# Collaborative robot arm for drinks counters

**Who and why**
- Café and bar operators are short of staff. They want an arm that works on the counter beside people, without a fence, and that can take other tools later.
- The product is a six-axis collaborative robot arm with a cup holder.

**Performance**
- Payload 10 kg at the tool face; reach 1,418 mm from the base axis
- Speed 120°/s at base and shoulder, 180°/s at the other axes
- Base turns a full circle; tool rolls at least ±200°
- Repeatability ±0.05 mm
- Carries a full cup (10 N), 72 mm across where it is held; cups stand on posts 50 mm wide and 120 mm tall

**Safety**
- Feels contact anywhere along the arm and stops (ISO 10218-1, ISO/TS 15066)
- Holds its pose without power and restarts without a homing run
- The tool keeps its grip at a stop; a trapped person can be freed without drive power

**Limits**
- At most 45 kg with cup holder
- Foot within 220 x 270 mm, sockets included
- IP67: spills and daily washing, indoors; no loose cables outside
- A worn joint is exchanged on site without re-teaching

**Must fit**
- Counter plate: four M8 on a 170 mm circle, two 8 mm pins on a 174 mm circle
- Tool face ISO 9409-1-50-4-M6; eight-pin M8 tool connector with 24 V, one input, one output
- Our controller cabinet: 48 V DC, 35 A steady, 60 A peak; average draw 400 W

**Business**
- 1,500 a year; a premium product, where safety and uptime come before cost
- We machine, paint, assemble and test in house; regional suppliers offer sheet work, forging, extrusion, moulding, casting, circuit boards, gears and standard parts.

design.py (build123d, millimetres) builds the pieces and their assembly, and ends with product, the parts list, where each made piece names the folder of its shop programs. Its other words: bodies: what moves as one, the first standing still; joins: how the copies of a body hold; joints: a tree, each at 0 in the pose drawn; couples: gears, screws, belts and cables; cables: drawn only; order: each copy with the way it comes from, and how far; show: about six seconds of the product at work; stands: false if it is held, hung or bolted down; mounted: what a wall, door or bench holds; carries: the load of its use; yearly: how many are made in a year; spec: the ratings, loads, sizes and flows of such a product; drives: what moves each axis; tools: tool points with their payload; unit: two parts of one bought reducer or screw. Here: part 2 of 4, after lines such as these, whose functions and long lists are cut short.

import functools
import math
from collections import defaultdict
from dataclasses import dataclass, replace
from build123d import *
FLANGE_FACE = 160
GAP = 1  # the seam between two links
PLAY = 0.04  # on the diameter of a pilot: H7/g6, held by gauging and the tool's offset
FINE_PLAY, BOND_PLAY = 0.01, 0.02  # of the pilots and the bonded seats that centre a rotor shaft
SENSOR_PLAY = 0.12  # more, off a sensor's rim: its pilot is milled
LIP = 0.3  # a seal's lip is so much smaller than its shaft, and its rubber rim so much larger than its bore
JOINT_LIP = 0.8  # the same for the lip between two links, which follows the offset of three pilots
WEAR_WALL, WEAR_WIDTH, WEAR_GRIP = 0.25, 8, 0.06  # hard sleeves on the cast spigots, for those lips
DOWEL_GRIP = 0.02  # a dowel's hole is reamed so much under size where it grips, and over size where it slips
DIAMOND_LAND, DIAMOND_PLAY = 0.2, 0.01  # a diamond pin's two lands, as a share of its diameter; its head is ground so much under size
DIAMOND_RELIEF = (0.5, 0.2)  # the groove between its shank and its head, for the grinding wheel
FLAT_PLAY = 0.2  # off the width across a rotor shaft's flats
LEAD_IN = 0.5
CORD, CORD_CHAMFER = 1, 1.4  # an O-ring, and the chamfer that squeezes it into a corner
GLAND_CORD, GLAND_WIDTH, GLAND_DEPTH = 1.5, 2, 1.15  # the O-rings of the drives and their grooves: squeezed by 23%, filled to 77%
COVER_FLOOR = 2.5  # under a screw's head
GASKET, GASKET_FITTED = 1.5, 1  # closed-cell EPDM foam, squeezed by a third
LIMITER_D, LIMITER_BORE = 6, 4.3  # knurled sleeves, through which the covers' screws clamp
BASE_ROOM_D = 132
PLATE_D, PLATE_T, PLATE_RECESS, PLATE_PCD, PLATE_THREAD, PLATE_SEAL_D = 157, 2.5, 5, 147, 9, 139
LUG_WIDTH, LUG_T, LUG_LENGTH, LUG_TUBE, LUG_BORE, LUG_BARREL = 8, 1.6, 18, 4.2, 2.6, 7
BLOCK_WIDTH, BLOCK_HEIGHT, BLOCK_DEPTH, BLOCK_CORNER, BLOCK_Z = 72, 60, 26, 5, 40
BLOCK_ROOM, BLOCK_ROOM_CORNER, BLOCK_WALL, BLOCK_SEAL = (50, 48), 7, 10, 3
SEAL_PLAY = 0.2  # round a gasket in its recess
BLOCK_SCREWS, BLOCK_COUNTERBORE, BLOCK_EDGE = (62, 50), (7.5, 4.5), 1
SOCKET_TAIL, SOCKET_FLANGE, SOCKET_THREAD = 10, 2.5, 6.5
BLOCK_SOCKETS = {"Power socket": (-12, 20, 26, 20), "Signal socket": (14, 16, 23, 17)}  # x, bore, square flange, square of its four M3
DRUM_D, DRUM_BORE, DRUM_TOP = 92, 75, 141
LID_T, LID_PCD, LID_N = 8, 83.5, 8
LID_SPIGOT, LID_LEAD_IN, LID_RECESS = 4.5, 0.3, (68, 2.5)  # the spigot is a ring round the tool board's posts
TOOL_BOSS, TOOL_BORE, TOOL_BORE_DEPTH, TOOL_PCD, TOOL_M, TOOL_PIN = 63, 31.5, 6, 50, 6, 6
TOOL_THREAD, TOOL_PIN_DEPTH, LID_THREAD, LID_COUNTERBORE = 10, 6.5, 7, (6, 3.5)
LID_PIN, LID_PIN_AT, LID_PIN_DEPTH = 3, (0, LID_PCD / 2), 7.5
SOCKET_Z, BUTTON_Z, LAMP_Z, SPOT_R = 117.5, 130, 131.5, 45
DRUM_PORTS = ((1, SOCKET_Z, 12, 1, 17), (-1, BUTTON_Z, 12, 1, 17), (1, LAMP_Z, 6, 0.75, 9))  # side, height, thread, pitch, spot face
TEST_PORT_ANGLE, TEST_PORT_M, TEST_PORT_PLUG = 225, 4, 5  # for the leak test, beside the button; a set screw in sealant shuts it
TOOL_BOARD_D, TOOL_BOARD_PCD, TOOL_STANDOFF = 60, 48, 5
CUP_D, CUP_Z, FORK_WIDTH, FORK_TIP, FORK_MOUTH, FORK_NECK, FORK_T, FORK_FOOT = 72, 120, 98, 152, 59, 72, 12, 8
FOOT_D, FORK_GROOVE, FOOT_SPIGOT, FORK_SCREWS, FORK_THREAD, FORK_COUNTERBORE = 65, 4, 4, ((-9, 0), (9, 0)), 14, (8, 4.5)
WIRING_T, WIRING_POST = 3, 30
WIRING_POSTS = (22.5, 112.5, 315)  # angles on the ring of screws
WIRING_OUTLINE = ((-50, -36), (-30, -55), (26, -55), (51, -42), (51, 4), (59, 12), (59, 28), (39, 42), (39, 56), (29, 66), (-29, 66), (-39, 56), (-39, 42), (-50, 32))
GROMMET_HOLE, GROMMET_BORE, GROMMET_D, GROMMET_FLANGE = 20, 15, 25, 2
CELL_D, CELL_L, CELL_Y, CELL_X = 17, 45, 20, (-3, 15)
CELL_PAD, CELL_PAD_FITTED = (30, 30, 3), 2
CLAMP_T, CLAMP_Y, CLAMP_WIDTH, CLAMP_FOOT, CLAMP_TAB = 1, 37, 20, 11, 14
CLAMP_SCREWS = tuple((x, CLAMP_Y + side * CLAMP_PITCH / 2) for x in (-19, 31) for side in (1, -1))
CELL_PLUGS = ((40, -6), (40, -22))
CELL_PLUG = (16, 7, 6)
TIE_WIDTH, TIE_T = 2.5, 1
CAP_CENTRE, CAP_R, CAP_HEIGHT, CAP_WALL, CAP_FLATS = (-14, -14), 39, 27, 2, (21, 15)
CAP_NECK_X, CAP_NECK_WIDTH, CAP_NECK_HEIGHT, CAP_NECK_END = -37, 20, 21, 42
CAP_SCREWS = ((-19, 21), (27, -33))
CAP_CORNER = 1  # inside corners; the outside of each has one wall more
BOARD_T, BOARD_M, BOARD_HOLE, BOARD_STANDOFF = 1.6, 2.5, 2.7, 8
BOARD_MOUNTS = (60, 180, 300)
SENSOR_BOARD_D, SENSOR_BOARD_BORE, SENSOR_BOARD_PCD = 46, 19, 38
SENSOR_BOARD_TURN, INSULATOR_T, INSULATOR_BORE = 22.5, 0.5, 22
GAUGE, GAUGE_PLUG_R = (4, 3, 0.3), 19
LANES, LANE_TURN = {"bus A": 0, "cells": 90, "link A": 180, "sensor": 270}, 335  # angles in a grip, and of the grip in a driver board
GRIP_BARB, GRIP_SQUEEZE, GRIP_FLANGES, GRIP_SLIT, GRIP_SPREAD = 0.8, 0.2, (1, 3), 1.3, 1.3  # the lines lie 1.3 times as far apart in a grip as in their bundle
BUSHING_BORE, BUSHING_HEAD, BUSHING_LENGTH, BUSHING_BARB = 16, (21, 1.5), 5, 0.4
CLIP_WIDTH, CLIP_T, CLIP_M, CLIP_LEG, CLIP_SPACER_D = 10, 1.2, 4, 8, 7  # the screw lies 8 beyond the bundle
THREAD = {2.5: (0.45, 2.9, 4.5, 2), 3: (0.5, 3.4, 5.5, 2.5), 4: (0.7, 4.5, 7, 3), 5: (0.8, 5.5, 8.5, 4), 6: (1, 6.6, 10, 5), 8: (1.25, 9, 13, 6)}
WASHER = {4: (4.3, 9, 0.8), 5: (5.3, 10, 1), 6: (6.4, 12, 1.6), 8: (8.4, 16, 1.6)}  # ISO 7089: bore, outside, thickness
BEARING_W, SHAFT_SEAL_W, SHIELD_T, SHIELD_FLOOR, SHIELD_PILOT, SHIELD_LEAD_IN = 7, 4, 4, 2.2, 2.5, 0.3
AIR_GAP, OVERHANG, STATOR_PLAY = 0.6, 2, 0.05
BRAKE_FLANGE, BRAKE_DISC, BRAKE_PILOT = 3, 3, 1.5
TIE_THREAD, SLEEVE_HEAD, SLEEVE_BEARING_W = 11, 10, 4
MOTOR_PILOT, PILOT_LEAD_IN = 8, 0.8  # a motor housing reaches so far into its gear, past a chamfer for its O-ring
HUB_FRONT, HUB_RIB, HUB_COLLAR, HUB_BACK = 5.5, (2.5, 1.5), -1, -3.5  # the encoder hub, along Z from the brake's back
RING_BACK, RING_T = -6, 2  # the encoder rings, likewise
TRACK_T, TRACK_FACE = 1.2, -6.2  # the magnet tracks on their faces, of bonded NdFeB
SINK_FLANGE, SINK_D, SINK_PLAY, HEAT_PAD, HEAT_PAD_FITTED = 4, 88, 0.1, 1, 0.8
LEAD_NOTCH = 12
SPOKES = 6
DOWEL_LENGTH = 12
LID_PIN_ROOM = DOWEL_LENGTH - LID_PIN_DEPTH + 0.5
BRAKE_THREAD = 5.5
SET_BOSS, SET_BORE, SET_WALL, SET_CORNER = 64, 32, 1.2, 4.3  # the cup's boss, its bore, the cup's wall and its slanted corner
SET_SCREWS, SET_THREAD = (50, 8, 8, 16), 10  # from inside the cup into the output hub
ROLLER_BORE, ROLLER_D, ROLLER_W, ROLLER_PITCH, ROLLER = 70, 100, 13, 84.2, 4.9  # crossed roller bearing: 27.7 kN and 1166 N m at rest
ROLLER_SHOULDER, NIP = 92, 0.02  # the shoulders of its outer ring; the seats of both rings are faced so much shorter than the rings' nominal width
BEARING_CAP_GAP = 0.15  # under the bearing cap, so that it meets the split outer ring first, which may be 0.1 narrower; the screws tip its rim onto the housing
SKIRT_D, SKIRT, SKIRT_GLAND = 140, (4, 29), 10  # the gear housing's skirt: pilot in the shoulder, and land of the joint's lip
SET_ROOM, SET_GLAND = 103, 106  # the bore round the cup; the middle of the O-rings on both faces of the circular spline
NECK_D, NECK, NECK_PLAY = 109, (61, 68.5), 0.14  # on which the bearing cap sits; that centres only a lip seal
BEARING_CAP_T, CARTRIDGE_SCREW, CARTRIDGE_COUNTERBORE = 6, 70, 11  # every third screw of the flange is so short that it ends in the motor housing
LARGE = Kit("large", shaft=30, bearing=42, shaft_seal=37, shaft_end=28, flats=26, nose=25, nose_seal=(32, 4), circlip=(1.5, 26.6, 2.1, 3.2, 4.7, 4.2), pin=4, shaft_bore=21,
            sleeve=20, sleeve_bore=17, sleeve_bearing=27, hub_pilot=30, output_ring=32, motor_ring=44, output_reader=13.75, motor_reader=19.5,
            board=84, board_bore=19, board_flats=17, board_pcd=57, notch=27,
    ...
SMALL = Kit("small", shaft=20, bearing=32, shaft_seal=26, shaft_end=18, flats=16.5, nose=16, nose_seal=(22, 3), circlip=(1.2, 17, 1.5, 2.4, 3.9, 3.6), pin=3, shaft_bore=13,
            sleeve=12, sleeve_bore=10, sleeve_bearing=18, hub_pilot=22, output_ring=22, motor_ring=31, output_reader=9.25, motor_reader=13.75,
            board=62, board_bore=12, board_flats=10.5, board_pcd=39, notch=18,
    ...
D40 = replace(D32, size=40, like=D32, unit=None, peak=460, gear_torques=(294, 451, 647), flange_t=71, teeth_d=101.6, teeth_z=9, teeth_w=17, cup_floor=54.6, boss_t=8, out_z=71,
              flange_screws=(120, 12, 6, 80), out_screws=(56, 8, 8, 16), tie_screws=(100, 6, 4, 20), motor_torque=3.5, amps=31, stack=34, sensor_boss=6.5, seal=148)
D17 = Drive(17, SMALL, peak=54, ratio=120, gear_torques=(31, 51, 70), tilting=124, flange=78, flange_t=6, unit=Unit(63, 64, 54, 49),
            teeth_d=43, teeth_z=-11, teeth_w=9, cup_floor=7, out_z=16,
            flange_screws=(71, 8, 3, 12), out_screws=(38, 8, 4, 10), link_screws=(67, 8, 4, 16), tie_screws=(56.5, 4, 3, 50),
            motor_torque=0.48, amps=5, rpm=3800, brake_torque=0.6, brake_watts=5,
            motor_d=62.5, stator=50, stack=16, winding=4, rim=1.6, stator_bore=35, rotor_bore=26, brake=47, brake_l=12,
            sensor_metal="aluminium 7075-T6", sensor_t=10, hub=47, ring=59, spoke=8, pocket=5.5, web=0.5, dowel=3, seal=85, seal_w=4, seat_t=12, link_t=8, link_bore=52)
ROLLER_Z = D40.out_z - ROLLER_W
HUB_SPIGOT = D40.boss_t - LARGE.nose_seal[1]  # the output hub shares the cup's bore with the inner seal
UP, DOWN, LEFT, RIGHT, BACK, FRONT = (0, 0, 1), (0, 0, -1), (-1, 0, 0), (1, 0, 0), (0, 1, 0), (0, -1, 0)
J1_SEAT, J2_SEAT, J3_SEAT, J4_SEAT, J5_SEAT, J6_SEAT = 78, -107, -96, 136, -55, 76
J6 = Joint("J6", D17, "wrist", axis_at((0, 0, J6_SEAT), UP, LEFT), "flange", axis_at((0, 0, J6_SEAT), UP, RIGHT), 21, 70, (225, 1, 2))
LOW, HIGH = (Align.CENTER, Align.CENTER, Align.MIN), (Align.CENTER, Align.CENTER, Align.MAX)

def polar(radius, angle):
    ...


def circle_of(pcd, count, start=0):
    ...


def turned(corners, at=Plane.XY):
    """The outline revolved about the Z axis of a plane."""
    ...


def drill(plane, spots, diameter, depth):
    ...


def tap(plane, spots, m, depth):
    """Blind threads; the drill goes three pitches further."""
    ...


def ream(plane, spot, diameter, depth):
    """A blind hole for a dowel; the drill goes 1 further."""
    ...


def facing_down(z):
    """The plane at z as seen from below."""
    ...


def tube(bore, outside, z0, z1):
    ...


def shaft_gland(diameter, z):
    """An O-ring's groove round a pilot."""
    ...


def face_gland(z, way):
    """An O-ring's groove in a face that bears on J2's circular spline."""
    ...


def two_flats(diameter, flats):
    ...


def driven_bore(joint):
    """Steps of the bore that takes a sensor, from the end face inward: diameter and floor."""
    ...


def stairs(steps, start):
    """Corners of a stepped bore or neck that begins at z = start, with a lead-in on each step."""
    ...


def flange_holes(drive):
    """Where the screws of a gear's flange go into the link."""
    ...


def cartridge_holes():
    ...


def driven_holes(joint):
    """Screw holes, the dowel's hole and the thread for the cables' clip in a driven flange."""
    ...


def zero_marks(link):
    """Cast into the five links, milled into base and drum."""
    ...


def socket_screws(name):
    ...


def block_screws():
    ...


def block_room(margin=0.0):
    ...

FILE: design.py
def make_bottom_gasket():
    with BuildPart() as gasket:
        Cylinder(PLATE_SEAL_D / 2, GASKET, align=LOW)
        Hole(BASE_ROOM_D / 2)
    return gasket.part


def block_face():
    with BuildSketch() as face:
        RectangleRounded(BLOCK_WIDTH, BLOCK_HEIGHT, BLOCK_CORNER)
        with Locations(*block_screws()):
            Circle(THREAD[4][1] / 2, mode=Mode.SUBTRACT)
    return face.sketch


def make_connector_block():
    face, room, recess, top = block_face(), block_room(), block_room(BLOCK_SEAL + SEAL_PLAY), Plane.XY.offset(BLOCK_DEPTH)
    with BuildPart() as block:
        extrude(face, BLOCK_DEPTH)
        chamfer(block.faces().sort_by(Axis.Z)[-1].outer_wire().edges(), BLOCK_EDGE)
        extrude(room, BLOCK_DEPTH - BLOCK_WALL, mode=Mode.SUBTRACT)
        extrude(recess, GASKET_FITTED, mode=Mode.SUBTRACT)  # the block bears on metal round the gasket
        drill(top, block_screws(), *BLOCK_COUNTERBORE)
        for name, (x, bore, _, _) in BLOCK_SOCKETS.items():
            drill(top, [(x, 0)], bore, BLOCK_WALL)
            tap(top, socket_screws(name), 3, SOCKET_THREAD)
    return block.part


def make_block_gasket():
    face, room = block_room(BLOCK_SEAL), block_room()
    with BuildPart() as gasket:
        extrude(face, GASKET)
        extrude(room, GASKET, mode=Mode.SUBTRACT)
    return gasket.part


# ---------------------------------------------------------------- made pieces of a drive

def housing_bore(d):
    """From the back of the motor housing forward: diameter and floor."""
    k = d.kit
    return [(d.stator + STATOR_PLAY, d.stack_front), (d.stator - 2 * d.rim + 1.5, d.front_bearing - BEARING_W), (k.seat, d.front_bearing),
            (k.shaft_seal, d.seal_floor), (k.shaft + 2, d.teeth_z - (0.2 if d.unit else 0))]


def housing_outline(d):
    """In front it has a pilot that goes into its gear, or J2's flange, which lies between shoulder and circular spline."""
    mouth, *bore = [c[:2] if c[0] == d.stator - 2 * d.rim + 1.5 or c[0] == d.kit.shaft + 2 else c for c in stairs(housing_bore(d), d.housing_back)]
    if d.unit:
        pilot = d.unit.motor_pilot - FINE_PLAY
        front = [(pilot, bore[-1][1], LEAD_IN), (pilot, d.gear_back), (d.motor_d, d.gear_back, LEAD_IN)]
    else:
        pilot = d.flange + FINE_PLAY - PLAY
        front = [(pilot, d.gear_back, LEAD_IN), (pilot, 0, LEAD_IN), (d.motor_d, 0)]
    return [(*mouth[:2], SHIELD_LEAD_IN), *bore, *front, (d.motor_d, d.housing_back, LEAD_IN)]


def pilot_gland(d):
    return shaft_gland(d.unit.motor_pilot - FINE_PLAY, d.gear_back + MOTOR_PILOT / 2)


def tie_holes(d):
    return circle_of(*d.tie_screws[:2], d.tie_turn)


def make_motor_housing(d):
    with BuildPart() as housing:
        add(turned(housing_outline(d)))
        if d.unit:
            add(turned(pilot_gland(d)), mode=Mode.SUBTRACT)
            drill(Plane.XY, tie_holes(d), THREAD[d.tie_screws[2]][1], -d.housing_back)
        else:
            front, m = Plane.XY.offset(d.gear_back), d.flange_screws[2]
            add(turned(face_gland(d.gear_back, -1)), mode=Mode.SUBTRACT)
            drill(front, flange_holes(d), THREAD[m][1], d.gear_back)
            drill(front, cartridge_holes(), m, d.gear_back)  # threads
            drill(front, [d.flange_pin], d.kit.pin + DOWEL_GRIP, d.gear_back)
            tap(facing_down(d.housing_back), tie_holes(d), d.tie_screws[2], TIE_THREAD)
    return housing.part


def gear_housing_outline():
    """J2's: the skirt centres circular spline and motor housing; the bore follows the cup up to the shoulder for the bearing's outer ring."""
    d, (start, end), (root, top) = D40, SKIRT, NECK
    spline, bore, seat, body, neck = d.teeth_z + d.teeth_w, d.flange + FINE_PLAY, ROLLER_D + FINE_PLAY, d.flange - 0.1, NECK_D - NECK_PLAY
    cone = ROLLER_Z - 2
    return [(bore, start, LEAD_IN), (bore, spline), (SET_ROOM, spline), (SET_ROOM, cone - (SET_ROOM - ROLLER_SHOULDER) / 2), (ROLLER_SHOULDER, cone),
            (ROLLER_SHOULDER, ROLLER_Z + NIP), (seat, ROLLER_Z + NIP), (seat, top, LEAD_IN), (neck, top, LEAD_IN), (neck, root), (body, root, LEAD_IN), (body, end),
            (SKIRT_D, end, 2 * LEAD_IN), (SKIRT_D, start, PILOT_LEAD_IN)]


def neck_gland():
    return shaft_gland(NECK_D - PLAY, sum(NECK) / 2)


def make_gear_housing():
    d = D40
    with BuildPart() as housing:
        add(turned(gear_housing_outline()))
        add([turned(neck_gland()), turned(face_gland(d.teeth_z + d.teeth_w, 1))], mode=Mode.SUBTRACT)
        drill(Plane.XY.offset(NECK[0]), circle_of(*d.flange_screws[:2]), THREAD[d.flange_screws[2]][1], NECK[0])
    return housing.part


def bearing_cap_outline():
    """It clamps the split outer ring, and holds the lip seal that runs on the sensor's boss: the one that J5 and J6 have between their links."""
    d, root, step, top = D40, NECK[0] + BEARING_CAP_GAP, NECK[1] + 0.5, D40.out_z + BEARING_CAP_T
    floor, body, lip = top - D17.seal_w, d.flange - 0.1, D17.seal - 4
    return [(NECK_D, root, PILOT_LEAD_IN), (NECK_D, step), (ROLLER_D + 1, step), (ROLLER_D + 1, d.out_z), (ROLLER_SHOULDER, d.out_z), (ROLLER_SHOULDER, floor - 1),
            (lip, floor - 1), (lip, floor), (D17.seal, floor), (D17.seal, top, LEAD_IN), (body, top, LEAD_IN), (body, root, LEAD_IN)]


def make_bearing_cap():
    top, holes = Plane.XY.offset(D40.out_z + BEARING_CAP_T), circle_of(*D40.flange_screws[:2])
    with BuildPart() as cap:
        add(turned(bearing_cap_outline()))
        drill(top, holes, THREAD[D40.flange_screws[2]][1], top.origin.Z - NECK[0])
        drill(top, holes, CARTRIDGE_COUNTERBORE, top.origin.Z - D40.flange_t)
    return cap.part


def output_hub_outline():
    """J2's: its spigot is bonded in the cup's boss, and its body in the bearing's inner ring, which keeps the grease from creeping by."""
    d, k = D40, LARGE
    low, spigot, seat, relief, top = d.cup_floor - HUB_SPIGOT, SET_BORE - BOND_PLAY, ROLLER_BORE - BOND_PLAY, nose_end(d) + 1, d.out_z + 3
    return [(k.nose + 3, low), (spigot, low, 0.3), (spigot, d.cup_floor), (SET_BOSS, d.cup_floor), (D17.flange, d.cup_floor + 1), (D17.flange, ROLLER_Z + NIP), (seat, ROLLER_Z + NIP),
            (seat, d.out_z, LEAD_IN), (k.hub_pilot, d.out_z), (k.hub_pilot, top, 0.3), (k.sleeve + 2, top, 0.3), (k.sleeve + 2, relief), (k.nose + 3, relief)]


def set_screws():
    return circle_of(*SET_SCREWS[:2], 180 / SET_SCREWS[1])


def make_output_hub():
    d, top = D40, Plane.XY.offset(D40.out_z)
    with BuildPart() as hub:
        add(turned(output_hub_outline()))
        tap(facing_down(d.cup_floor), set_screws(), SET_SCREWS[2], SET_THREAD)
        tap(top, circle_of(*d.out_screws[:2]), d.out_screws[2], SET_THREAD)
        ream(top, d.output_pin, d.kit.pin + DOWEL_GRIP, DOWEL_LENGTH / 2 + 0.5)
    return hub.part


def shield_outline(d):
    """Its pilot fits the stator's seat; its back bore takes the brake's pilot."""
    k, floor, top, pilot = d.kit, d.motor_back + SHIELD_FLOOR, d.housing_back + SHIELD_PILOT, d.stator + STATOR_PLAY - FINE_PLAY
    return [(k.seat, d.rear_bearing, LEAD_IN), (k.seat, floor), (k.bearing - 4, floor), (k.bearing - 4, d.motor_back),
            (d.motor_d, d.motor_back, LEAD_IN), (d.motor_d, d.housing_back), (pilot, d.housing_back), (pilot, top, SHIELD_LEAD_IN),
            (k.bearing + 4.5, top), (k.bearing + 4.5, d.rear_bearing)]


def lead_slot(d):
    """Width of the slot for the motor's leads, and the radius of the middle of its round end."""
    return d.kit.motor_cable + 3, d.lead_r + 0.5


def make_end_shield(d):
    width, start = lead_slot(d)
    with BuildPart() as shield:
        add(turned(shield_outline(d)))
        drill(Plane.XY, tie_holes(d), THREAD[d.tie_screws[2]][1], -d.motor_back)
        with BuildSketch(Plane.XY.offset(d.motor_back)):
            with Locations((start + 15, 0)):
                SlotCenterToCenter(30, width)
        extrude(amount=SHIELD_T + SHIELD_PILOT, mode=Mode.SUBTRACT)
    return shield.part


def shaft_shoulder(d):
    """Z of the shoulder against which a circlip holds the wave generator; the flats carry its torque, and retaining compound takes up their play."""
    return d.teeth_z + 1


def cam_top(d):
    return d.teeth_z + d.teeth_w - 1


def circlip_groove(d):
    thickness, groove, *_ = d.kit.circlip
    return tube(groove, d.kit.shaft, cam_top(d), cam_top(d) + thickness + 0.1)


def shaft_front(d):
    """The end of the wave generator's seat."""
    return circlip_groove(d)[-1][1] + d.kit.circlip[2] + LEAD_IN


def cup_boss(d):
    """Z of the flexspline's inner face, in which the seal for the shaft's nose sits."""
    return d.cup_floor - d.boss_t


def nose_end(d):
    return cup_boss(d) + d.kit.nose_seal[1] + 0.5


def shaft_outline(d):
    k, front, seat = d.kit, d.front_bearing - BEARING_W, d.stack_front + OVERHANG
    abut, rotor = k.shaft + 3, d.rotor_bore - 0.04
    return [(k.shaft_bore, nose_end(d)), (k.nose, nose_end(d), LEAD_IN), (k.nose, shaft_front(d)),
            (k.shaft_end, shaft_front(d), LEAD_IN), (k.shaft_end, shaft_shoulder(d)), (k.journal, shaft_shoulder(d), 0.3),
            (k.journal, front), (abut, front), (abut, front - 1), (d.rotor_bore + 3, front - 1), (d.rotor_bore + 3, seat), (rotor, seat),
            (rotor, d.rear_bearing + 1, LEAD_IN), (abut, d.rear_bearing + 1), (abut, d.rear_bearing), (k.journal, d.rear_bearing), (k.journal, d.motor_back, 0.3),
            (k.shaft_end, d.motor_back), (k.shaft_end, d.shaft_back, LEAD_IN), (k.shaft_bore, d.shaft_back)]


def make_rotor_shaft(d):
    k = d.kit
    with BuildPart() as shaft:
        add(turned(shaft_outline(d)))
        add(turned(circlip_groove(d)), mode=Mode.SUBTRACT)
        for z, length in ((shaft_shoulder(d), 30), (d.motor_back, -30)):  # flats for the wave generator; for the brake disc
            with BuildSketch(Plane.XY.offset(z)):
                Rectangle(2 * k.shaft, 2 * k.shaft)
                Rectangle(2 * k.shaft, k.flats - FLAT_PLAY, mode=Mode.SUBTRACT)
            extrude(amount=length, mode=Mode.SUBTRACT)
    return shaft.part


def sleeve_outline(d):
    """Its head is bonded into the gear's output; its far end, with the output's encoder ring, runs in a bearing in the encoder hub."""
    k, top, end = d.kit, d.out_z + 3, d.brake_back + RING_BACK
    head, stem = k.sleeve + 2 - PLAY, k.sleeve - BOND_PLAY
    return [(k.sleeve_bore, top + 1, LEAD_IN), (k.sleeve + 5, top + 1), (k.sleeve + 5, top), (head, top), (head, top - SLEEVE_HEAD, LEAD_IN),
            (stem, top - SLEEVE_HEAD), (stem, end, 0.3), (k.sleeve_bore, end, 0.3)]


def make_cable_sleeve(d):
    with BuildPart() as sleeve:
        add(turned(sleeve_outline(d)))
    return sleeve.part


def hub_outline(kit):
    """Bonded on the rotor shaft's end: it carries the motor's encoder ring outside, and the sleeve's bearing inside. Z is from the brake's back."""
    bore, rib, seat, ring = kit.shaft_end + BOND_PLAY, kit.sleeve_bearing - 2, kit.sleeve_bearing + BOND_PLAY, kit.output_ring + 2 - BOND_PLAY
    return [(bore, HUB_FRONT, 0.3), (bore, HUB_RIB[0]), (rib, HUB_RIB[0]), (rib, HUB_RIB[1]), (seat, HUB_RIB[1]), (seat, HUB_BACK, 0.3),
            (ring, HUB_BACK, 0.3), (ring, HUB_COLLAR), (kit.hub, HUB_COLLAR), (kit.hub, HUB_FRONT, 0.3)]


def make_encoder_hub(kit):
    with BuildPart() as hub:
        add(turned(hub_outline(kit)))
    return hub.part


def sink_rim(d):
    return d.brake_back - BOARD_STANDOFF + HEAT_PAD_FITTED


def sink_outline(d):
    """It fits round the brake, under the tie screws' heads; the driver board's edge lies on its rim."""
    bore, top = d.brake + SINK_PLAY, d.motor_back - BRAKE_FLANGE
    return [(bore, top, LEAD_IN), (d.motor_d, top, LEAD_IN), (d.motor_d, top - SINK_FLANGE, LEAD_IN), (SINK_D, top - SINK_FLANGE), (SINK_D, sink_rim(d), LEAD_IN), (bore, sink_rim(d))]


def make_heat_sink(d):
    with BuildPart() as sink:
        add(turned(sink_outline(d)))
        drill(Plane.XY, tie_holes(d), THREAD[d.tie_screws[2]][1], -d.brake_back)
        with BuildSketch():  # for the motor's leads
            with Locations((SINK_D / 4, 0)):
                SlotCenterToCenter(SINK_D / 2, LEAD_NOTCH)
        extrude(amount=sink_rim(d), mode=Mode.SUBTRACT)
    return sink.part


def make_heat_pad(d):
    """Of filled silicone, which conducts heat and insulates."""
    with BuildPart() as pad:
        Cylinder(d.kit.board / 2, HEAT_PAD, align=LOW)
        Hole((d.brake + SINK_PLAY) / 2)
        Box(d.kit.board, LEAD_NOTCH, HEAT_PAD, align=(Align.MIN, Align.CENTER, Align.MIN), mode=Mode.SUBTRACT)
    return pad.part


def sensor_outline(d):
    """The hub bears on the gear, the ring on the link; the spokes between them touch neither. J2's has a boss, which clamps the inner ring of its bearing.
    The small rims lie outside the lip seal, so they have a rebate for an O-ring, which the link's face squeezes whatever the pilot's play."""
    low, top, bore, rim = d.out_z, d.sensor_face, d.kit.hub_pilot + PLAY, d.flange - SENSOR_PLAY
    under, step = top - d.sensor_t + 1, rim - 2 * GLAND_WIDTH
    hub = [(D17.land, low, LEAD_IN), (D17.land, under)] if d.sensor_boss else [(d.hub, low), (d.hub, under)]
    edge = [(rim, top - GLAND_DEPTH, 0.3), (step, top - GLAND_DEPTH), (step, top)] if d.kit is SMALL else [(rim, top, LEAD_IN)]
    return [(bore, low, LEAD_IN), *hub, (rim, under, 0.3), *edge, (d.ring, top), (d.ring, top - 1), (bore, top - 1)]


def sensor_window(d):
    """Middle radius, width and half the angle between the centres of a window's round ends."""
    radius, width = (d.hub + d.ring) / 4, (d.ring - d.hub) / 2 - 1
    return radius, width, 180 / SPOKES - math.degrees((d.spoke + width) / 2 / radius)


def sensor_board_screws():
    return circle_of(SENSOR_BOARD_PCD, 2, SENSOR_BOARD_TURN)


def sensor_pocket(d):
    """Diameter and depth of the counterbores for the gear's screws."""
    return THREAD[d.out_screws[2]][2] + 0.5, d.out_screws[2] + (1.5 if d.sensor_boss else 0.5)


def spoke_middles(d):
    return circle_of(2 * sensor_window(d)[0], SPOKES, 180 / SPOKES)


def web_depth(d):
    """From either face of a spoke down to its web."""
    return (d.sensor_t - 2 - d.web) / 2


def make_torque_sensor(d):
    """Each spoke is an I-beam: its thin web is sheared by the torque, and carries the gauge; its two deep flanges carry the tilting moment.
    At the joint's peak torque a bridge gives 0.5 to 1 mV/V. The steel ones are cut from bar that is quenched and tempered to 800 N/mm2;
    the light ones are hard anodised on the rim, for the lip seal, and their spokes stay bare."""
    radius, width, half = sensor_window(d)
    ring, hub, through = Plane.XY.offset(d.sensor_face), Plane.XY.offset(d.sensor_face - 1), d.sensor_face - d.out_z
    with BuildPart() as sensor:
        add(turned(sensor_outline(d)))
        with BuildSketch():
            with PolarLocations(0, SPOKES):
                SlotArc(Edge.make_circle(radius, start_angle=-half, end_angle=half), width)
        extrude(amount=d.sensor_face, mode=Mode.SUBTRACT)
        for face in (hub, facing_down(d.sensor_face - d.sensor_t + 1)):
            drill(face, spoke_middles(d), d.pocket, web_depth(d))
        drill(hub, circle_of(*d.out_screws[:2]), THREAD[d.out_screws[2]][1], through)
        drill(hub, circle_of(*d.out_screws[:2]), *sensor_pocket(d))
        drill(ring, circle_of(*d.link_screws[:2], d.link_turn), d.link_screws[2], d.sensor_t)  # threads
        drill(ring, [(d.link_screws[0] / 2, 0)], d.dowel - DOWEL_GRIP, d.sensor_t)
        drill(hub, [d.output_pin], d.kit.pin - DOWEL_GRIP, through)
        if d.sensor_boss:
            tap(hub, sensor_board_screws(), BOARD_M, LID_THREAD)
        else:
            drill(hub, sensor_board_screws(), BOARD_M, through)  # threads
    return sensor.part


def board_mounts(kit):
    return [polar(kit.board_pcd / 2, a) for a in BOARD_MOUNTS]


def round_board(diameter, bore, mounts):
    with BuildSketch() as outline:
        Circle(diameter / 2)
        if bore:
            Circle(bore / 2, mode=Mode.SUBTRACT)
        with Locations(*mounts):
            Circle(BOARD_HOLE / 2, mode=Mode.SUBTRACT)
    return outline.sketch


def pin_holes(pins, radius, angle, turn):
    """Where a power plug's pins go through its board."""
    count, pitch, _ = pins
    return [Vector(polar(radius, angle)) + Vector(polar((k - (count - 1) / 2) * pitch, turn)) for k in range(count)]


def power_plug(kit, name):
    """Piece, size and pins of a plug that carries a motor's current or the bus; None for any other."""
    if name == "motor":
        return f"Motor plug {kit.name}", kit.motor_plug, kit.motor_pins
    if name in ("bus A", "bus B", "wrist"):
        kit = SMALL if name == "wrist" else kit
        return f"Bus plug {kit.name}", kit.bus_plug, kit.bus_pins


def make_driver_board(kit):
    outline, bore = round_board(kit.board, 0, board_mounts(kit)), Rot(0, 0, LANE_TURN) * two_flats(kit.board_bore, kit.board_flats)
    with BuildPart() as board:
        extrude(outline, BOARD_T)
        extrude(bore, BOARD_T, mode=Mode.SUBTRACT)
        with BuildSketch():
            with Locations((kit.notch + 15, 0)):
                RectangleRounded(30, LEAD_NOTCH, 2)
        extrude(amount=BOARD_T, mode=Mode.SUBTRACT)
        for name, radius, angle in kit.plugs:
            if plug := power_plug(kit, name):
                pins = plug[2]
                drill(Plane.XY.offset(BOARD_T), pin_holes(pins, radius, angle, angle + 90), pins[2], BOARD_T)
    return board.part


def grip_body(kit):
    """A barb under the driver board and a flange on it; the waist is a little wider than the board's bore, which squeezes it onto the cables."""
    low, high = GRIP_FLANGES
    waist, wide = (two_flats(kit.board_bore + 2 * more, kit.board_flats + 2 * more) for more in (GRIP_SQUEEZE, GRIP_BARB))
    with BuildPart() as body:
        extrude(wide, -low)
        extrude(waist, BOARD_T)
        extrude(Plane.XY.offset(BOARD_T) * wide, high)
        ends = edges().group_by(Axis.Z)
        chamfer(ends[0] + ends[-1], LEAD_IN)
    return body.part


def make_cable_grip(kit):
    """It takes the cables' twist and pull off the driver board's plugs. Each laid cable goes in through a slit of its own; then the grip is pushed home."""
    body = grip_body(kit)
    with BuildPart() as grip:
        add(body)
        with BuildSketch():
            for name, angle in LANES.items():
                diameter, radius = kit.line(name)
                with Locations(Location((0, 0), angle) * Pos(GRIP_SPREAD * radius, 0)):
                    Circle(diameter / 2)
                    Rectangle(kit.board_bore, GRIP_SLIT, align=(Align.MIN, Align.CENTER))
        extrude(amount=kit.board_bore, both=True, mode=Mode.SUBTRACT)
    return grip.part


def make_sensor_insulator():
    with BuildPart() as film:
        Cylinder(SENSOR_BOARD_D / 2 + 0.5, INSULATOR_T, align=LOW)
        Hole(INSULATOR_BORE / 2)
        with Locations(*sensor_board_screws()):
            Hole(1.5)
    return film.part


def make_sensor_board():
    outline = round_board(SENSOR_BOARD_D, SENSOR_BOARD_BORE, sensor_board_screws())
    with BuildPart() as board:
        extrude(outline, BOARD_T)
    return board.part


def tool_board_mounts():
    return circle_of(TOOL_BOARD_PCD, 2, 90)


def make_tool_board():
    outline = round_board(TOOL_BOARD_D, 0, tool_board_mounts())
    with BuildPart() as board:
        extrude(outline, BOARD_T)
    return board.part


# ---------------------------------------------------------------- flange unit and tool

def lid_screws():
    return circle_of(LID_PCD, LID_N, 180 / LID_N)


def drum_outline():
    start = J6_SEAT + J6.seam + GAP / 2
    bore = stairs([(diameter, J6_SEAT + z) for diameter, z in driven_bore(J6)], start)
    return [*bore, (DRUM_BORE, bore[-1][1]), (DRUM_BORE, DRUM_TOP, CORD_CHAMFER), (DRUM_D, DRUM_TOP), (DRUM_D, start, LEAD_IN)]

def drum_side(side, z):
    return Plane((side * SPOT_R, 0, z), x_dir=BACK, z_dir=(side, 0, 0))


def test_port():
    return Plane((*polar(DRUM_D / 2, TEST_PORT_ANGLE), LAMP_Z), x_dir=UP, z_dir=(*polar(1, TEST_PORT_ANGLE), 0))


def make_flange_drum():
    mark = zero_marks("flange")
    with BuildPart() as drum:
        add(turned(drum_outline()))
        driven_holes(J6)
        tap(Plane.XY.offset(DRUM_TOP), lid_screws(), 3, LID_THREAD)
        ream(Plane.XY.offset(DRUM_TOP), LID_PIN_AT, LID_PIN - DOWEL_GRIP, LID_PIN_DEPTH)
        for side, z, thread, _, spot in DRUM_PORTS:
            drill(drum_side(side, z).offset(3), [(0, 0)], spot, 3)
            drill(drum_side(side, z), [(0, 0)], thread, 12)
        drill(test_port(), [(0, 0)], TEST_PORT_M, 12)
        add(mark, mode=Mode.SUBTRACT)
    return drum.part


LID_INSIDE = DRUM_TOP - LID_SPIGOT + LID_RECESS[1]


def lid_outline():
    top, low, floor = DRUM_TOP + LID_T, DRUM_TOP - LID_SPIGOT, FLANGE_FACE - TOOL_BORE_DEPTH
    return [(0, floor), (TOOL_BORE, floor), (TOOL_BORE, FLANGE_FACE, LEAD_IN), (TOOL_BOSS, FLANGE_FACE, LEAD_IN), (TOOL_BOSS, top), (DRUM_D, top, 0.8),
            (DRUM_D, DRUM_TOP), (DRUM_BORE - PLAY, DRUM_TOP), (DRUM_BORE - PLAY, low, LID_LEAD_IN), (LID_RECESS[0], low, LID_LEAD_IN), (LID_RECESS[0], LID_INSIDE), (0, LID_INSIDE)]


def tool_screws():
    return circle_of(TOOL_PCD, 4, 45)


def make_tool_flange():
    face, shoulder = Plane.XY.offset(FLANGE_FACE), Plane.XY.offset(DRUM_TOP + LID_T)
    with BuildPart() as lid:
        add(turned(lid_outline()))
        tap(face, tool_screws(), TOOL_M, TOOL_THREAD)
        ream(face, (0, TOOL_PCD / 2), TOOL_PIN, TOOL_PIN_DEPTH)
        ream(Plane((0, 0, DRUM_TOP), x_dir=LEFT, z_dir=DOWN), LID_PIN_AT, LID_PIN + DOWEL_GRIP, LID_PIN_ROOM)
        drill(shoulder, lid_screws(), THREAD[3][1], LID_T)
        drill(shoulder, lid_screws(), *LID_COUNTERBORE)
        tap(facing_down(LID_INSIDE), tool_board_mounts(), BOARD_M, LID_THREAD)
    return lid.part


def fork_face():
    wide, neck, low = FORK_WIDTH / 2, FORK_NECK / 2, FORK_FOOT - FORK_GROOVE
    side = [(wide - 2, low), (wide - 1, 30), (neck, 52), (neck, 82), (wide, 106), (wide, FORK_TIP - 8), (wide - 4, FORK_TIP)]
    with BuildSketch() as face:
        Polygon(*side, *[(-x, z) for x, z in side[::-1]], align=None)
        fillet(vertices().filter_by(lambda v: 20 < v.Y < CUP_Z), 25)
        with Locations((0, CUP_Z)):
            Circle(CUP_D / 2, mode=Mode.SUBTRACT)
            Rectangle(FORK_MOUTH, FORK_TIP, align=(Align.CENTER, Align.MIN), mode=Mode.SUBTRACT)
        fillet(vertices().filter_by(lambda v: v.Y < 20 or v.Y > CUP_Z), 3)
    return face.sketch


def make_cup_fork():
    face = Plane.XZ * fork_face()
    with BuildPart() as fork:
        extrude(face, FORK_T / 2, both=True)
        tap(facing_down(FORK_FOOT - FORK_GROOVE), FORK_SCREWS, 4, FORK_THREAD)
    return fork.part


def foot_outline():
    return [(0, -FOOT_SPIGOT), (TOOL_BORE - 0.1, -FOOT_SPIGOT, LEAD_IN), (TOOL_BORE - 0.1, 0), (FOOT_D, 0), (FOOT_D, FORK_FOOT, 1), (0, FORK_FOOT)]


def make_fork_foot():
    top = Plane.XY.offset(FORK_FOOT)
    with BuildPart() as foot:
        add(turned(foot_outline()))
        with Locations(top):
            Box(FOOT_D + 2, FORK_T + 0.2, FORK_GROOVE, align=HIGH, mode=Mode.SUBTRACT)
        drill(top, tool_screws(), THREAD[TOOL_M][1], FORK_FOOT)
        drill(top, [(0, TOOL_PCD / 2)], TOOL_PIN - DOWEL_GRIP, FORK_FOOT)
        drill(top, FORK_SCREWS, THREAD[4][1], FORK_FOOT + FOOT_SPIGOT)
        drill(facing_down(-FOOT_SPIGOT), FORK_SCREWS, *FORK_COUNTERBORE)
    return foot.part


# ---------------------------------------------------------------- in the foot of the upper arm

def wiring_posts():
    return [polar(D40.link_screws[0] / 2, a) for a in WIRING_POSTS]


def tie_slots():
    return [(x, y + side * (CELL_PLUG[1] + WIRING_T - 0.5) / 2) for x, y in CELL_PLUGS for side in (1, -1)]


def wiring_face():
    with BuildSketch() as face:
        Polygon(*WIRING_OUTLINE, align=None)
        fillet(vertices(), 5)
        Circle(GROMMET_HOLE / 2, mode=Mode.SUBTRACT)
        with Locations(*wiring_posts()):
            Circle(THREAD[4][1] / 2, mode=Mode.SUBTRACT)
        with Locations(*tie_slots()):
            Rectangle(TIE_WIDTH + 1.5, WIRING_T, mode=Mode.SUBTRACT)
        with Locations((42, 14)):
            with GridLocations(7, 8, 2, 3):  # spare holes for ties
                Circle(1.75, mode=Mode.SUBTRACT)
    return face.sketch


def make_wiring_plate():
    face = wiring_face()
    with BuildPart() as plate:
        extrude(face, -WIRING_T)
        drill(Plane.XY, CLAMP_SCREWS + CAP_SCREWS, 3, WIRING_T)  # threads
    return plate.part


CLAMP_X, CLAMP_INSIDE = sum(CELL_X) / 2, CELL_X[1] - CELL_X[0] + CELL_D + 0.4
CLAMP_HOOK, CLAMP_TAB_Y = 9, CELL_Y + CELL_L + 0.5
CELL_TOP, CELL_Z = CELL_PAD_FITTED + CELL_D, CELL_PAD_FITTED + CELL_D / 2


def make_cell_clamp():
    """A hat over both cells, with a tab that hooks over their upper ends."""
    t, half, top = CLAMP_T, CLAMP_INSIDE / 2, CELL_TOP + CLAMP_T
    side = [(half, CELL_TOP), (half, 0), (half + CLAMP_FOOT, 0), (half + CLAMP_FOOT, t), (half + t, t), (half + t, top)]
    with BuildPart() as clamp:
        with BuildSketch(Plane((CLAMP_X, CLAMP_Y, 0), x_dir=RIGHT, z_dir=(0, -1, 0))):
            Polygon(*side, *[(-x, z) for x, z in side[::-1]], align=None)
            for corner, radius in ((side[0], t), (side[1], 2 * t), (side[4], t), (side[5], 2 * t)):
                fillet(vertices().filter_by(lambda v: math.dist((abs(v.X), v.Y), corner) < 0.01), radius)
        extrude(amount=CLAMP_WIDTH / 2, both=True)
        with BuildSketch(Plane.YZ.offset(CLAMP_X)):
            hook = [(CLAMP_Y, CELL_TOP), (CLAMP_TAB_Y, CELL_TOP), (CLAMP_TAB_Y, top - CLAMP_HOOK), (CLAMP_TAB_Y + t, top - CLAMP_HOOK), (CLAMP_TAB_Y + t, top), (CLAMP_Y, top)]
            Polygon(*hook, align=None)
            for corner, radius in ((hook[1], t), (hook[4], 2 * t)):
                fillet(vertices().filter_by(lambda v: math.dist((v.X, v.Y), corner) < 0.01), radius)
        extrude(amount=CLAMP_TAB / 2, both=True)
        drill(Plane.XY.offset(t), CLAMP_SCREWS, THREAD[3][1], t)
    return clamp.part


def cap_body(wall=0.0):
    """A round pot with two flat sides and a neck, whose open end leans for the mould's shut-off; with a wall, the room in it."""
    low, lean, top = -bool(wall), math.tan(math.radians(4)), CAP_HEIGHT - wall
    (cx, cy), (right, up) = CAP_CENTRE, CAP_FLATS
    with BuildPart() as body:
        with BuildSketch(Plane((cx, cy, 0), x_dir=RIGHT, z_dir=(0, -1, 0))):
            Polygon((0, low), (CAP_R - wall - 0.2 * low, low), (CAP_R - wall - 0.2 * top, top), (0, top), align=None)
            fillet(vertices().group_by(Axis.Y)[-1].sort_by(Axis.X)[-1], 10 - wall)
        revolve(axis=Axis((cx, cy, 0), UP))
        split(bisect_by=Plane((right - wall, 0, 0), z_dir=(1, 0, lean)), keep=Keep.BOTTOM)
        split(bisect_by=Plane((0, up - wall, 0), z_dir=(0, 1, lean)), keep=Keep.BOTTOM)
        flats = faces().filter_by(GeomType.PLANE).filter_by(Plane.XY, reverse=True)
        fillet([e for flat in flats for e in flat.edges() if e.center().Z > low + 1], CAP_CORNER + CAP_WALL - wall)
        with BuildSketch(Plane((CAP_NECK_X + 6, cy, low), x_dir=RIGHT, z_dir=(0, -1, 0))):
            with Locations((-6, 0)):
                Trapezoid(CAP_NECK_WIDTH - 2 * wall, CAP_NECK_HEIGHT - wall - low, 86, align=(Align.CENTER, Align.MIN))
            fillet(vertices().group_by(Axis.Y)[-1], 7 - wall)
        extrude(amount=cy - CAP_NECK_END + low - 1)
        fillet([e for e in edges(Select.NEW) if e.center().Z > low + 1], CAP_CORNER + wall)
        split(bisect_by=Plane((0, CAP_NECK_END - low, 0), z_dir=(0, 1, lean)), keep=Keep.BOTTOM)
    return body.part


def cap_outside():
    body = cap_body()
    with BuildPart() as solid:
        add(body)
        with BuildSketch():
            for (x, y), turn in zip(CAP_SCREWS, (90, 0)):
                with Locations(Location((x, y), turn) * Pos(-4, 0)):
                    SlotCenterToCenter(8, 9)
        extrude(amount=CAP_WALL)
        drill(Plane.XY.offset(CAP_WALL), CAP_SCREWS, THREAD[3][1], CAP_WALL)
    return solid.part


def make_cable_cap():
    outside, room = cap_outside(), cap_body(CAP_WALL)
    with BuildPart() as cap:
        add(outside)
        add(room, mode=Mode.SUBTRACT)
    return cap.part


# ---------------------------------------------------------------- bought pieces

def plain(corners):
    with BuildPart() as piece:
        add(turned(corners))
    return piece.part


def roller_race(d, shift):
    """The vee of a unit's crossed roller bearing, from its lower end up."""
    middle, half, race = (d.cup_floor + d.out_z) / 2, (d.out_z - d.cup_floor) / 5, d.unit.out_d + shift
    return [(race, middle - half), (race + 2 * half, middle), (race, middle + half)]


# In the gears, teeth and rollers are drawn as smooth faces, and the cam round where it is oval by a few tenths
def make_circular_spline(d):
    """With the flange and the outer ring of the output bearing."""
    u, back, teeth, flange = d.unit, d.gear_back, d.teeth_z + d.teeth_w, Plane.XY.offset(d.flange_t)
    with BuildPart() as case:
        add(turned([(d.teeth_d + 0.2, d.teeth_z), (u.motor_pilot, d.teeth_z), (u.motor_pilot, back, PILOT_LEAD_IN), (u.body, back, LEAD_IN), (u.body, 0), (d.flange - 0.1, 0),
                    (d.flange - 0.1, d.flange_t, LEAD_IN), (u.case, d.flange_t), (u.case, d.out_z - 1, LEAD_IN), (u.out_d + 0.3, d.out_z - 1), *roller_race(d, 0.3)[::-1],
                    (u.out_d + 0.3, d.cup_floor), (d.teeth_d + 3, d.cup_floor), (d.teeth_d + 3, teeth), (d.teeth_d + 0.2, teeth)]))
        drill(flange, flange_holes(d), THREAD[d.flange_screws[2]][1], d.flange_t)
        drill(flange, [d.flange_pin], d.kit.pin + DOWEL_GRIP, d.flange_t)
        drill(facing_down(back), tie_holes(d), d.tie_screws[2], TIE_THREAD)
    return case.part


def make_flexspline(d):
    """The cup, with the inner ring of the output bearing and the seat of the inner seal."""
    k, rim, floor, cup, boss, out_d = d.kit, d.teeth_z + 0.5, d.cup_floor, d.teeth_d - 0.2, cup_boss(d), d.unit.out_d
    (seal, width), relief, face = k.nose_seal, nose_end(d) + 1, Plane.XY.offset(d.out_z)
    with BuildPart() as output:
        add(turned([(cup - 2, rim), (cup, rim), (cup, floor - 0.8, 1), (0.6 * cup, floor - 0.8), (0.6 * cup, floor + 0.3), (out_d, floor + 0.3), *roller_race(d, 0),
                    (out_d, d.out_z, LEAD_IN), (k.hub_pilot, d.out_z), (k.hub_pilot, d.out_z + 3, 0.3), (k.sleeve + 2, d.out_z + 3), (k.sleeve + 2, relief),
                    (k.nose + 3, relief), (k.nose + 3, boss + width), (seal, boss + width), (seal, boss),
                    (0.6 * cup, boss), (0.6 * cup, floor - 1.8), (cup - 2, floor - 1.8, 0.5)]))
        drill(face, circle_of(*d.out_screws[:2]), d.out_screws[2], d.out_z - floor - 2)
        drill(face, [d.output_pin], k.pin + DOWEL_GRIP, DOWEL_LENGTH / 2 + 0.5)
    return output.part


def make_set_spline():
    d, top = D40, D40.teeth_z + D40.teeth_w
    with BuildPart() as ring:
        add(turned([(d.teeth_d + 0.2, d.teeth_z), (d.flange - FINE_PLAY, d.teeth_z, 2 * LEAD_IN), (d.flange - FINE_PLAY, top, 2 * LEAD_IN), (d.teeth_d + 0.2, top)]))
        drill(Plane.XY.offset(top), circle_of(*d.flange_screws[:2]), THREAD[d.flange_screws[2]][1], d.teeth_w)
    return ring.part


def make_set_cup():
    """Its wall is set back beyond the teeth."""
    d, teeth, floor = D40, D40.teeth_z + D40.teeth_w, D40.cup_floor - SET_WALL / 2
    crest, inside = d.teeth_d - 0.2, d.teeth_d - 2.2
    wall = crest - SET_WALL
    with BuildPart() as cup:
        add(turned([(inside, d.teeth_z + 0.5), (crest, d.teeth_z + 0.5), (crest, teeth), (wall, teeth + SET_WALL), (wall, floor, SET_CORNER), (SET_BOSS, floor), (SET_BOSS, d.cup_floor),
                    (SET_BORE, d.cup_floor), (SET_BORE, cup_boss(d), 0.3), (SET_BOSS, cup_boss(d)), (SET_BOSS, floor - SET_WALL), (inside - SET_WALL, floor - SET_WALL, SET_CORNER - 0.5),
                    (inside - SET_WALL, teeth + SET_WALL), (inside, teeth)]))
        drill(Plane.XY.offset(d.cup_floor), set_screws(), THREAD[SET_SCREWS[2]][1], d.boss_t)
    return cup.part


def roller_track(shift):
    middle, half, track = ROLLER_W / 2, ROLLER * math.sqrt(0.5), ROLLER_PITCH + shift
    return [(track, 0), (track, middle - half), (track + 2 * half, middle), (track, middle + half), (track, ROLLER_W)]


def make_roller_outer():
    return plain([(ROLLER_D, ROLLER_W, 0.6), (ROLLER_D, 0, 0.6), *roller_track(0.3)])


def make_roller_inner():
    return plain([(ROLLER_BORE, ROLLER_W, 0.6), (ROLLER_BORE, 0, 0.6), *roller_track(0)])


def make_gear_seal(d):
    """It runs on the rotor shaft's nose, and keeps the grease out of the shaft's bore; its open side faces the cam."""
    return make_lip_seal(d.kit.nose, *d.kit.nose_seal)


def make_wave_generator(d):
    """The cam in its thin ball bearing."""
    low, top, outside = shaft_shoulder(d), cam_top(d), d.teeth_d - 2.4
    bore = two_flats(d.kit.shaft_end + BOND_PLAY, d.kit.flats)
    with BuildPart() as cam:
        add(turned([(0, low), (0.78 * outside, low), (0.78 * outside, low + 2), (0.92 * outside, low + 2), (0.92 * outside, low), (outside, low), (outside, top),
                    (0.92 * outside, top), (0.92 * outside, top - 2), (0.78 * outside, top - 2), (0.78 * outside, top), (0, top)]))
        extrude(Plane.XY.offset(low) * bore, top - low, mode=Mode.SUBTRACT)
        chamfer(cam.faces().filter_by(Plane.XY).group_by(Axis.Z)[0].sort_by(lambda face: face.bounding_box().size.X)[0].inner_wires().edges(), 0.3)
    return cam.part


def make_circlip(kit):
    """DIN 471; the lugs lie over a flat of the shaft."""
    thickness, groove, _, width, lug, gap = kit.circlip
    inner, eye = groove / 2, 2
    with BuildPart() as ring:
        with BuildSketch():
            with Locations((0, 0.2 * width)):
                Circle(inner + 0.8 * width)
            Rectangle(gap + 4 * eye, inner + lug, align=(Align.CENTER, Align.MAX))
            Circle(inner + lug, mode=Mode.INTERSECT)
            Circle(inner, mode=Mode.SUBTRACT)
            Rectangle(gap, inner + 2 * lug, align=(Align.CENTER, Align.MAX), mode=Mode.SUBTRACT)
            with Locations(*[(side * (gap / 2 + eye), -math.sqrt((inner + lug - eye) ** 2 - (gap / 2 + eye) ** 2)) for side in (1, -1)]):
                Circle(eye / 2, mode=Mode.SUBTRACT)
        extrude(amount=thickness)
    return ring.part


def make_stator(d):
    with BuildPart() as stack:
        add(turned(tube(d.stator_bore, d.stator, d.stack_back, d.stack_front)))
        with Locations((0, 0, d.stack_back)):
            with PolarLocations(d.stator_bore / 2, 18):
                Box(2.4, 1.2, d.stack, align=LOW, mode=Mode.SUBTRACT)  # slot mouths
    return stack.part


def make_winding(d):
    inside, outside = d.stator_bore + 2.6, d.stator - 2 * d.rim
    with BuildPart() as coils:
        for z, way in ((d.stack_front, 1), (d.stack_back, -1)):
            add(turned([(inside, z), (outside, z), (outside, z + way * d.winding, 1.2), (inside, z + way * d.winding, 1.2)]))
    return coils.part


def make_rotor(d):
    outside = d.stator_bore - 2 * AIR_GAP
    with BuildPart() as rotor:
        add(turned(tube(d.rotor_bore, outside, d.stack_back - OVERHANG, d.stack_front + OVERHANG)))
        with Locations((0, 0, d.stack_back - OVERHANG)):
            with PolarLocations(outside / 2, 20):
                Box((outside - d.rotor_bore) / 2, 0.5, d.stack + 2 * OVERHANG, align=LOW, mode=Mode.SUBTRACT)  # between the magnets
    return rotor.part


def bearing_race(bore, outside, width, shift):
    section = outside - bore
    land, crest = bore + 0.37 * section + shift, bore + 0.7 * section + shift
    return [(land, 0), (land, 0.3 * width), (crest, width / 2), (land, 0.7 * width), (land, width)]


def make_bearing_inner(bore, outside, width):
    return plain([(bore, width, 0.3), (bore, 0, 0.3), *bearing_race(bore, outside, width, 0)])


def make_bearing_outer(bore, outside, width):
    race, face = bearing_race(bore, outside, width, 0.1), bore + 0.62 * (outside - bore)
    return plain([(outside, width, 0.3), (outside, 0, 0.3), (face, 0), (face, 0.5), (race[0][0], 0.5), *race[1:4], (race[0][0], width - 0.5), (face, width - 0.5), (face, width)])


def make_lip_seal(shaft, outside, width, lip=LIP):
    return plain([(outside + LIP, 0, 0.3), (outside + LIP, width, 0.3), (outside - 2.4, width), (outside - 2.4, 1.2), (shaft + 2.8, 1.2), (shaft + 2.4, width - 0.4),
                  (shaft + 1, width - 0.4), (shaft - lip, 0.7 * width), (shaft - lip, 0.6 * width), (shaft + 1.4, 0)])


def make_joint_seal(d):
    return make_lip_seal(d.land, d.seal, d.seal_w, JOINT_LIP)


def make_wear_sleeve(d):
    bore = d.flange - WEAR_GRIP
    return plain([(bore, 0), (d.land, 0), (d.land, WEAR_WIDTH, 0.2), (bore, WEAR_WIDTH)])


def make_o_ring(middle_d, cord=GLAND_CORD):
    with BuildPart() as ring:
        Torus(middle_d / 2, cord / 2)
    return ring.part


def make_pilot_o_ring(d):
    return make_o_ring(d.unit.motor_pilot - GLAND_DEPTH)


def make_sensor_o_ring(d):
    return make_o_ring(d.flange - SENSOR_PLAY - 2 * GLAND_WIDTH + GLAND_CORD)


def make_brake(d):
    """Flange, springs, armature and coil; a channel down one side lets the motor's leads by."""
    k, top, disc, pilot = d.kit, d.motor_back, d.motor_back - BRAKE_FLANGE, d.kit.bearing - 4 - PLAY
    with BuildPart() as brake:
        add(turned([(k.shaft + 2, top + BRAKE_PILOT), (pilot, top + BRAKE_PILOT, 0.3), (pilot, top), (d.motor_d, top), (d.motor_d, disc), (d.brake, disc),
                    (d.brake, d.brake_back, LEAD_IN), (k.hub + 2, d.brake_back), (k.hub + 2, disc - BRAKE_DISC - 0.2),
                    (d.brake - 11, disc - BRAKE_DISC - 0.2), (d.brake - 11, disc), (k.shaft + 2, disc)]))
        drill(Plane.XY, tie_holes(d), THREAD[d.tie_screws[2]][1], -disc)
        drill(facing_down(d.brake_back), board_mounts(k), BOARD_M, BRAKE_THREAD)
        with Locations((d.lead_r - k.motor_cable / 2 - 0.8, 0, d.brake_back)):
            Box(30, k.motor_cable + 1.6, d.brake_l, align=(Align.MIN, Align.CENTER, Align.MIN), mode=Mode.SUBTRACT)
    return brake.part


def make_brake_disc(d):
    top, bore = d.motor_back - BRAKE_FLANGE - 0.1, two_flats(d.kit.shaft_end + PLAY, d.kit.flats)
    with BuildPart() as disc:
        add(turned(tube(0, d.brake - 13, top - BRAKE_DISC, top)))
        extrude(bore, d.brake_back, mode=Mode.SUBTRACT)
    return disc.part


def make_motor_ring(kit):
    """Z is from the brake's back. Its track runs from its reader outward, in the plane of the output ring's track."""
    bore, edge, steel = kit.output_ring + 2, 2 * kit.motor_reader, TRACK_FACE + TRACK_T
    return plain([(bore, steel), (edge, steel), (edge, TRACK_FACE), (kit.motor_ring, TRACK_FACE), (kit.motor_ring, HUB_COLLAR), (bore, HUB_COLLAR)])


def make_output_ring(kit):
    """Its track runs from its reader inward. Its collar stops on the inner ring of the sleeve's bearing."""
    face, stop, edge, steel = RING_BACK + RING_T, HUB_RIB[1] - SLEEVE_BEARING_W, 2 * kit.output_reader, TRACK_FACE + TRACK_T
    return plain([(kit.sleeve, TRACK_FACE), (edge, TRACK_FACE), (edge, steel), (kit.output_ring, steel), (kit.output_ring, face),
                  (kit.sleeve + 2, face), (kit.sleeve + 2, stop), (kit.sleeve, stop)])


def make_screw(m, length):
    """ISO 4762"""
    _, _, head, key = THREAD[m]
    with BuildPart() as screw:
        add(turned([(0, -length), (m, -length, 0.1 * m), (m, 0), (head, 0), (head, m, 0.1 * m), (0, m)]))
        with BuildSketch(Plane.XY.offset(m)):
            RegularPolygon(key / 2, 6, major_radius=False)
        extrude(amount=-0.55 * m, mode=Mode.SUBTRACT)
    return screw.part


def make_washer(m):
    """ISO 7089"""
    bore, outside, thickness = WASHER[m]
    return plain(tube(bore, outside, 0, thickness))


def make_washer_screw(m, length):
    """ISO 10644: the washer is captive under the head."""
    plain_screw = make_screw(m, length)
    with BuildPart() as screw:
        add(plain_screw)
        Cylinder(WASHER[m][1] / 2, WASHER[m][2], align=HIGH)
    return screw.part


def make_set_screw(m, length):
    """ISO 4026"""
    with BuildPart() as screw:
        add(turned([(0, -length), (m, -length, 0.7), (m, 0, 0.4), (0, 0)]))
        with BuildSketch():
            RegularPolygon(m / 4, 6, major_radius=False)
        extrude(amount=-0.6 * m, mode=Mode.SUBTRACT)
    return screw.part


def make_button_screw(length):
    """ISO 7380, M4"""
    with BuildPart() as screw:
        add(turned([(0, -length), (4, -length, 0.4), (4, 0), (7.6, 0), (7.6, 0.33), (6.9, 0.9), (5.4, 1.6), (3.1, 2.2), (0, 2.2)]))
        with BuildSketch(Plane.XY.offset(2.2)):
            RegularPolygon(1.25, 6, major_radius=False)
        extrude(amount=-1.3, mode=Mode.SUBTRACT)
    return screw.part


def make_limiter():
    return plain(tube(LIMITER_BORE, LIMITER_D, 0, GASKET_FITTED + COVER_FLOOR))  # its knurl isn't drawn


def make_grommet():
    with BuildPart() as grommet:
        with Locations((0, 0, GROMMET_FLANGE / 2), (0, 0, -WIRING_T - GROMMET_FLANGE / 2)):
            Cylinder(GROMMET_D / 2, GROMMET_FLANGE)
        fillet(grommet.edges(), 0.4 * GROMMET_FLANGE)
        Cylinder(GROMMET_HOLE / 2, WIRING_T, align=HIGH)
        Hole(GROMMET_BORE / 2)
        fillet(grommet.edges().filter_by(GeomType.CIRCLE).filter_by(lambda e: abs(e.radius - GROMMET_BORE / 2) < 0.01), 0.2 * GROMMET_FLANGE)
    return grommet.part


def make_bushing():
    """It snaps into a sensor board, and keeps the lines off the board's edge; z = 0 is the board's underside."""
    (head, height), body, end = BUSHING_HEAD, SENSOR_BOARD_BORE - 0.1, BOARD_T - BUSHING_LENGTH
    with BuildPart() as bushing:
        add(turned([(BUSHING_BORE, BOARD_T + height, 2 * LEAD_IN), (head, BOARD_T + height, LEAD_IN), (head, BOARD_T), (body, BOARD_T), (body, 0),
                    (SENSOR_BOARD_BORE + 2 * BUSHING_BARB, 0), (body - 1, end), (BUSHING_BORE, end)]))
        with BuildSketch(Plane.XY.offset(BOARD_T)):
            with PolarLocations(BUSHING_BORE / 2, 8):
                Rectangle(head - BUSHING_BORE, 1)
        extrude(amount=-BUSHING_LENGTH, mode=Mode.SUBTRACT)
    return bushing.part


def clip_reach(kit):
    """From the bundle's axis to the clip's screw."""
    return kit.clip[0] / 2 + CLIP_LEG


def make_cable_clip(kit):
    """A P-clip, drawn shut; its screw lies at the origin."""
    bore, reach = kit.clip[0], clip_reach(kit)
    with BuildPart() as clip:
        with BuildSketch(Plane.XZ):
            with Locations((-reach, 0)):
                Rectangle(reach + CLIP_WIDTH / 2, 2 * CLIP_T, align=(Align.MIN, Align.MIN))
            with Locations((-reach, CLIP_T + bore / 2)):
                Circle(CLIP_T + bore / 2)
                Circle(bore / 2, mode=Mode.SUBTRACT)
        extrude(amount=CLIP_WIDTH / 2, both=True)
        fillet(edges().filter_by(Axis.Z).group_by(Axis.X)[-1], 0.4 * CLIP_WIDTH)
        drill(Plane.XY.offset(2 * CLIP_T), [(0, 0)], THREAD[CLIP_M][1], 2 * CLIP_T)
    return clip.part


def make_clip_spacer(kit):
    return plain(tube(LIMITER_BORE, CLIP_SPACER_D, 0, kit.clip[1]))


def make_earth_lug():
    end = LUG_LENGTH - LUG_WIDTH / 2
    with BuildPart() as lug:
        with BuildSketch():
            Circle(LUG_WIDTH / 2)
            Rectangle(end - LUG_BARREL + 1, LUG_TUBE - 1, align=(Align.MIN, Align.CENTER))
            Circle(2.15, mode=Mode.SUBTRACT)
        extrude(amount=LUG_T)
        with BuildSketch(Plane.YZ.offset(end)):
            with Locations((0, LUG_TUBE / 2 + 0.1)):
                Circle(LUG_TUBE / 2)
                Circle(LUG_BORE / 2, mode=Mode.SUBTRACT)
        extrude(amount=-LUG_BARREL)
    return lug.part


def make_dowel(diameter, length):
    return plain([(0, 0), (diameter, 0, 0.3), (diameter, length, 0.3), (0, length)])


def make_diamond_pin(diameter):
    """Its shank is pressed in below z = 0. The head bears only with its two lands, which lie on Y."""
    half, head, land, (width, depth) = DOWEL_LENGTH / 2, diameter - DIAMOND_PLAY, DIAMOND_LAND * diameter, DIAMOND_RELIEF
    with BuildPart() as pin:
        add(turned([(0, -half), (diameter, -half, 0.3), (diameter, -width), (diameter - 2 * depth, -width), (diameter - 2 * depth, 0), (head, 0), (head, half, LEAD_IN), (0, half)]))
        with BuildSketch():
            Circle(diameter)
            side = [(land / 2, math.sqrt(head ** 2 - land ** 2) / 2), (0, 0.55 * diameter)]
            Polygon((0.4 * diameter, 0), *side, (-side[0][0], side[0][1]), (-0.4 * diameter, 0), *[(-x, -y) for x, y in side], (side[0][0], -side[0][1]), align=None, mode=Mode.SUBTRACT)
        extrude(amount=half, mode=Mode.SUBTRACT)
    return pin.part


def make_standoff(m, length, stud, flats):
    with BuildPart() as post:
        with BuildSketch():
            RegularPolygon(flats / 2, 6, major_radius=False)
        extrude(amount=length)
        Cylinder(m / 2, stud, align=HIGH)
        drill(Plane.XY.offset(length), [(0, 0)], m, min(2 * m, length - 0.8))
    return post.part


# A header is soldered to its board; the keyed plug in it belongs to the cable, and pulls out. Both are drawn as one piece
def make_plug(length, width, height):
    with BuildPart() as plug:
        with BuildSketch():
            Rectangle(length, width)
            chamfer(vertices().group_by(Axis.X)[-1], width / 4)
        extrude(amount=0.6 * height)
        with BuildSketch(Plane.XY.offset(0.6 * height)):
            Rectangle(length - 1, width - 0.8)
            chamfer(vertices().group_by(Axis.X)[-1], width / 5)
        extrude(amount=0.4 * height)
    return plug.part


def make_gauge():
    with BuildPart() as foil:
        Box(*GAUGE, align=LOW)
    return foil.part


def make_socket(name, barrel, length, pins):
    """A round panel connector on a square flange, for crimp contacts that click in from behind."""
    _, bore, flange, square = BLOCK_SOCKETS[name]
    with BuildPart() as socket:
        add(turned([(0, -SOCKET_TAIL), (bore - 0.2, -SOCKET_TAIL, 0.5), (bore - 0.2, 0), (barrel, 0), (barrel, length, 0.8), (barrel - 3, length), (barrel - 3, length - 6), (0, length - 6)]))
        with BuildSketch():
            RectangleRounded(flange, flange, 3)
            with GridLocations(square, square, 2, 2):
                Circle(1.6, mode=Mode.SUBTRACT)
        extrude(amount=SOCKET_FLANGE)
        with Locations((0, 0, length - 6)):
            with PolarLocations(barrel / 4 - 0.4, pins):
                Cylinder(barrel / 28, 4, align=LOW)
    return socket.part


def make_tool_socket():
    """With its screw cap on."""
    with BuildPart() as socket:
        add(turned([(0, -9), (12, -9, 0.5), (12, 0), (8, 0), (8, 9), (12.5, 9, 0.5), (12.5, 18, 1), (6, 18), (6, 21, 0.5), (0, 21)]))
        with BuildSketch():
            RegularPolygon(7, 6, major_radius=False)
        extrude(amount=4)
    return socket.part


def make_button():
    return plain([(0, -9), (12, -9, 0.5), (12, 0), (16, 0), (16, 3, 0.5), (10, 3), (10, 6), (14, 6, 1), (14, 11), (6, 15), (0, 15)])


def make_lamp():
    return plain([(0, -9), (6, -9, 0.3), (6, 0), (8, 0), (8, 1.5), (5, 1.5), (5, 3.5, 1.2), (0, 3.5)])
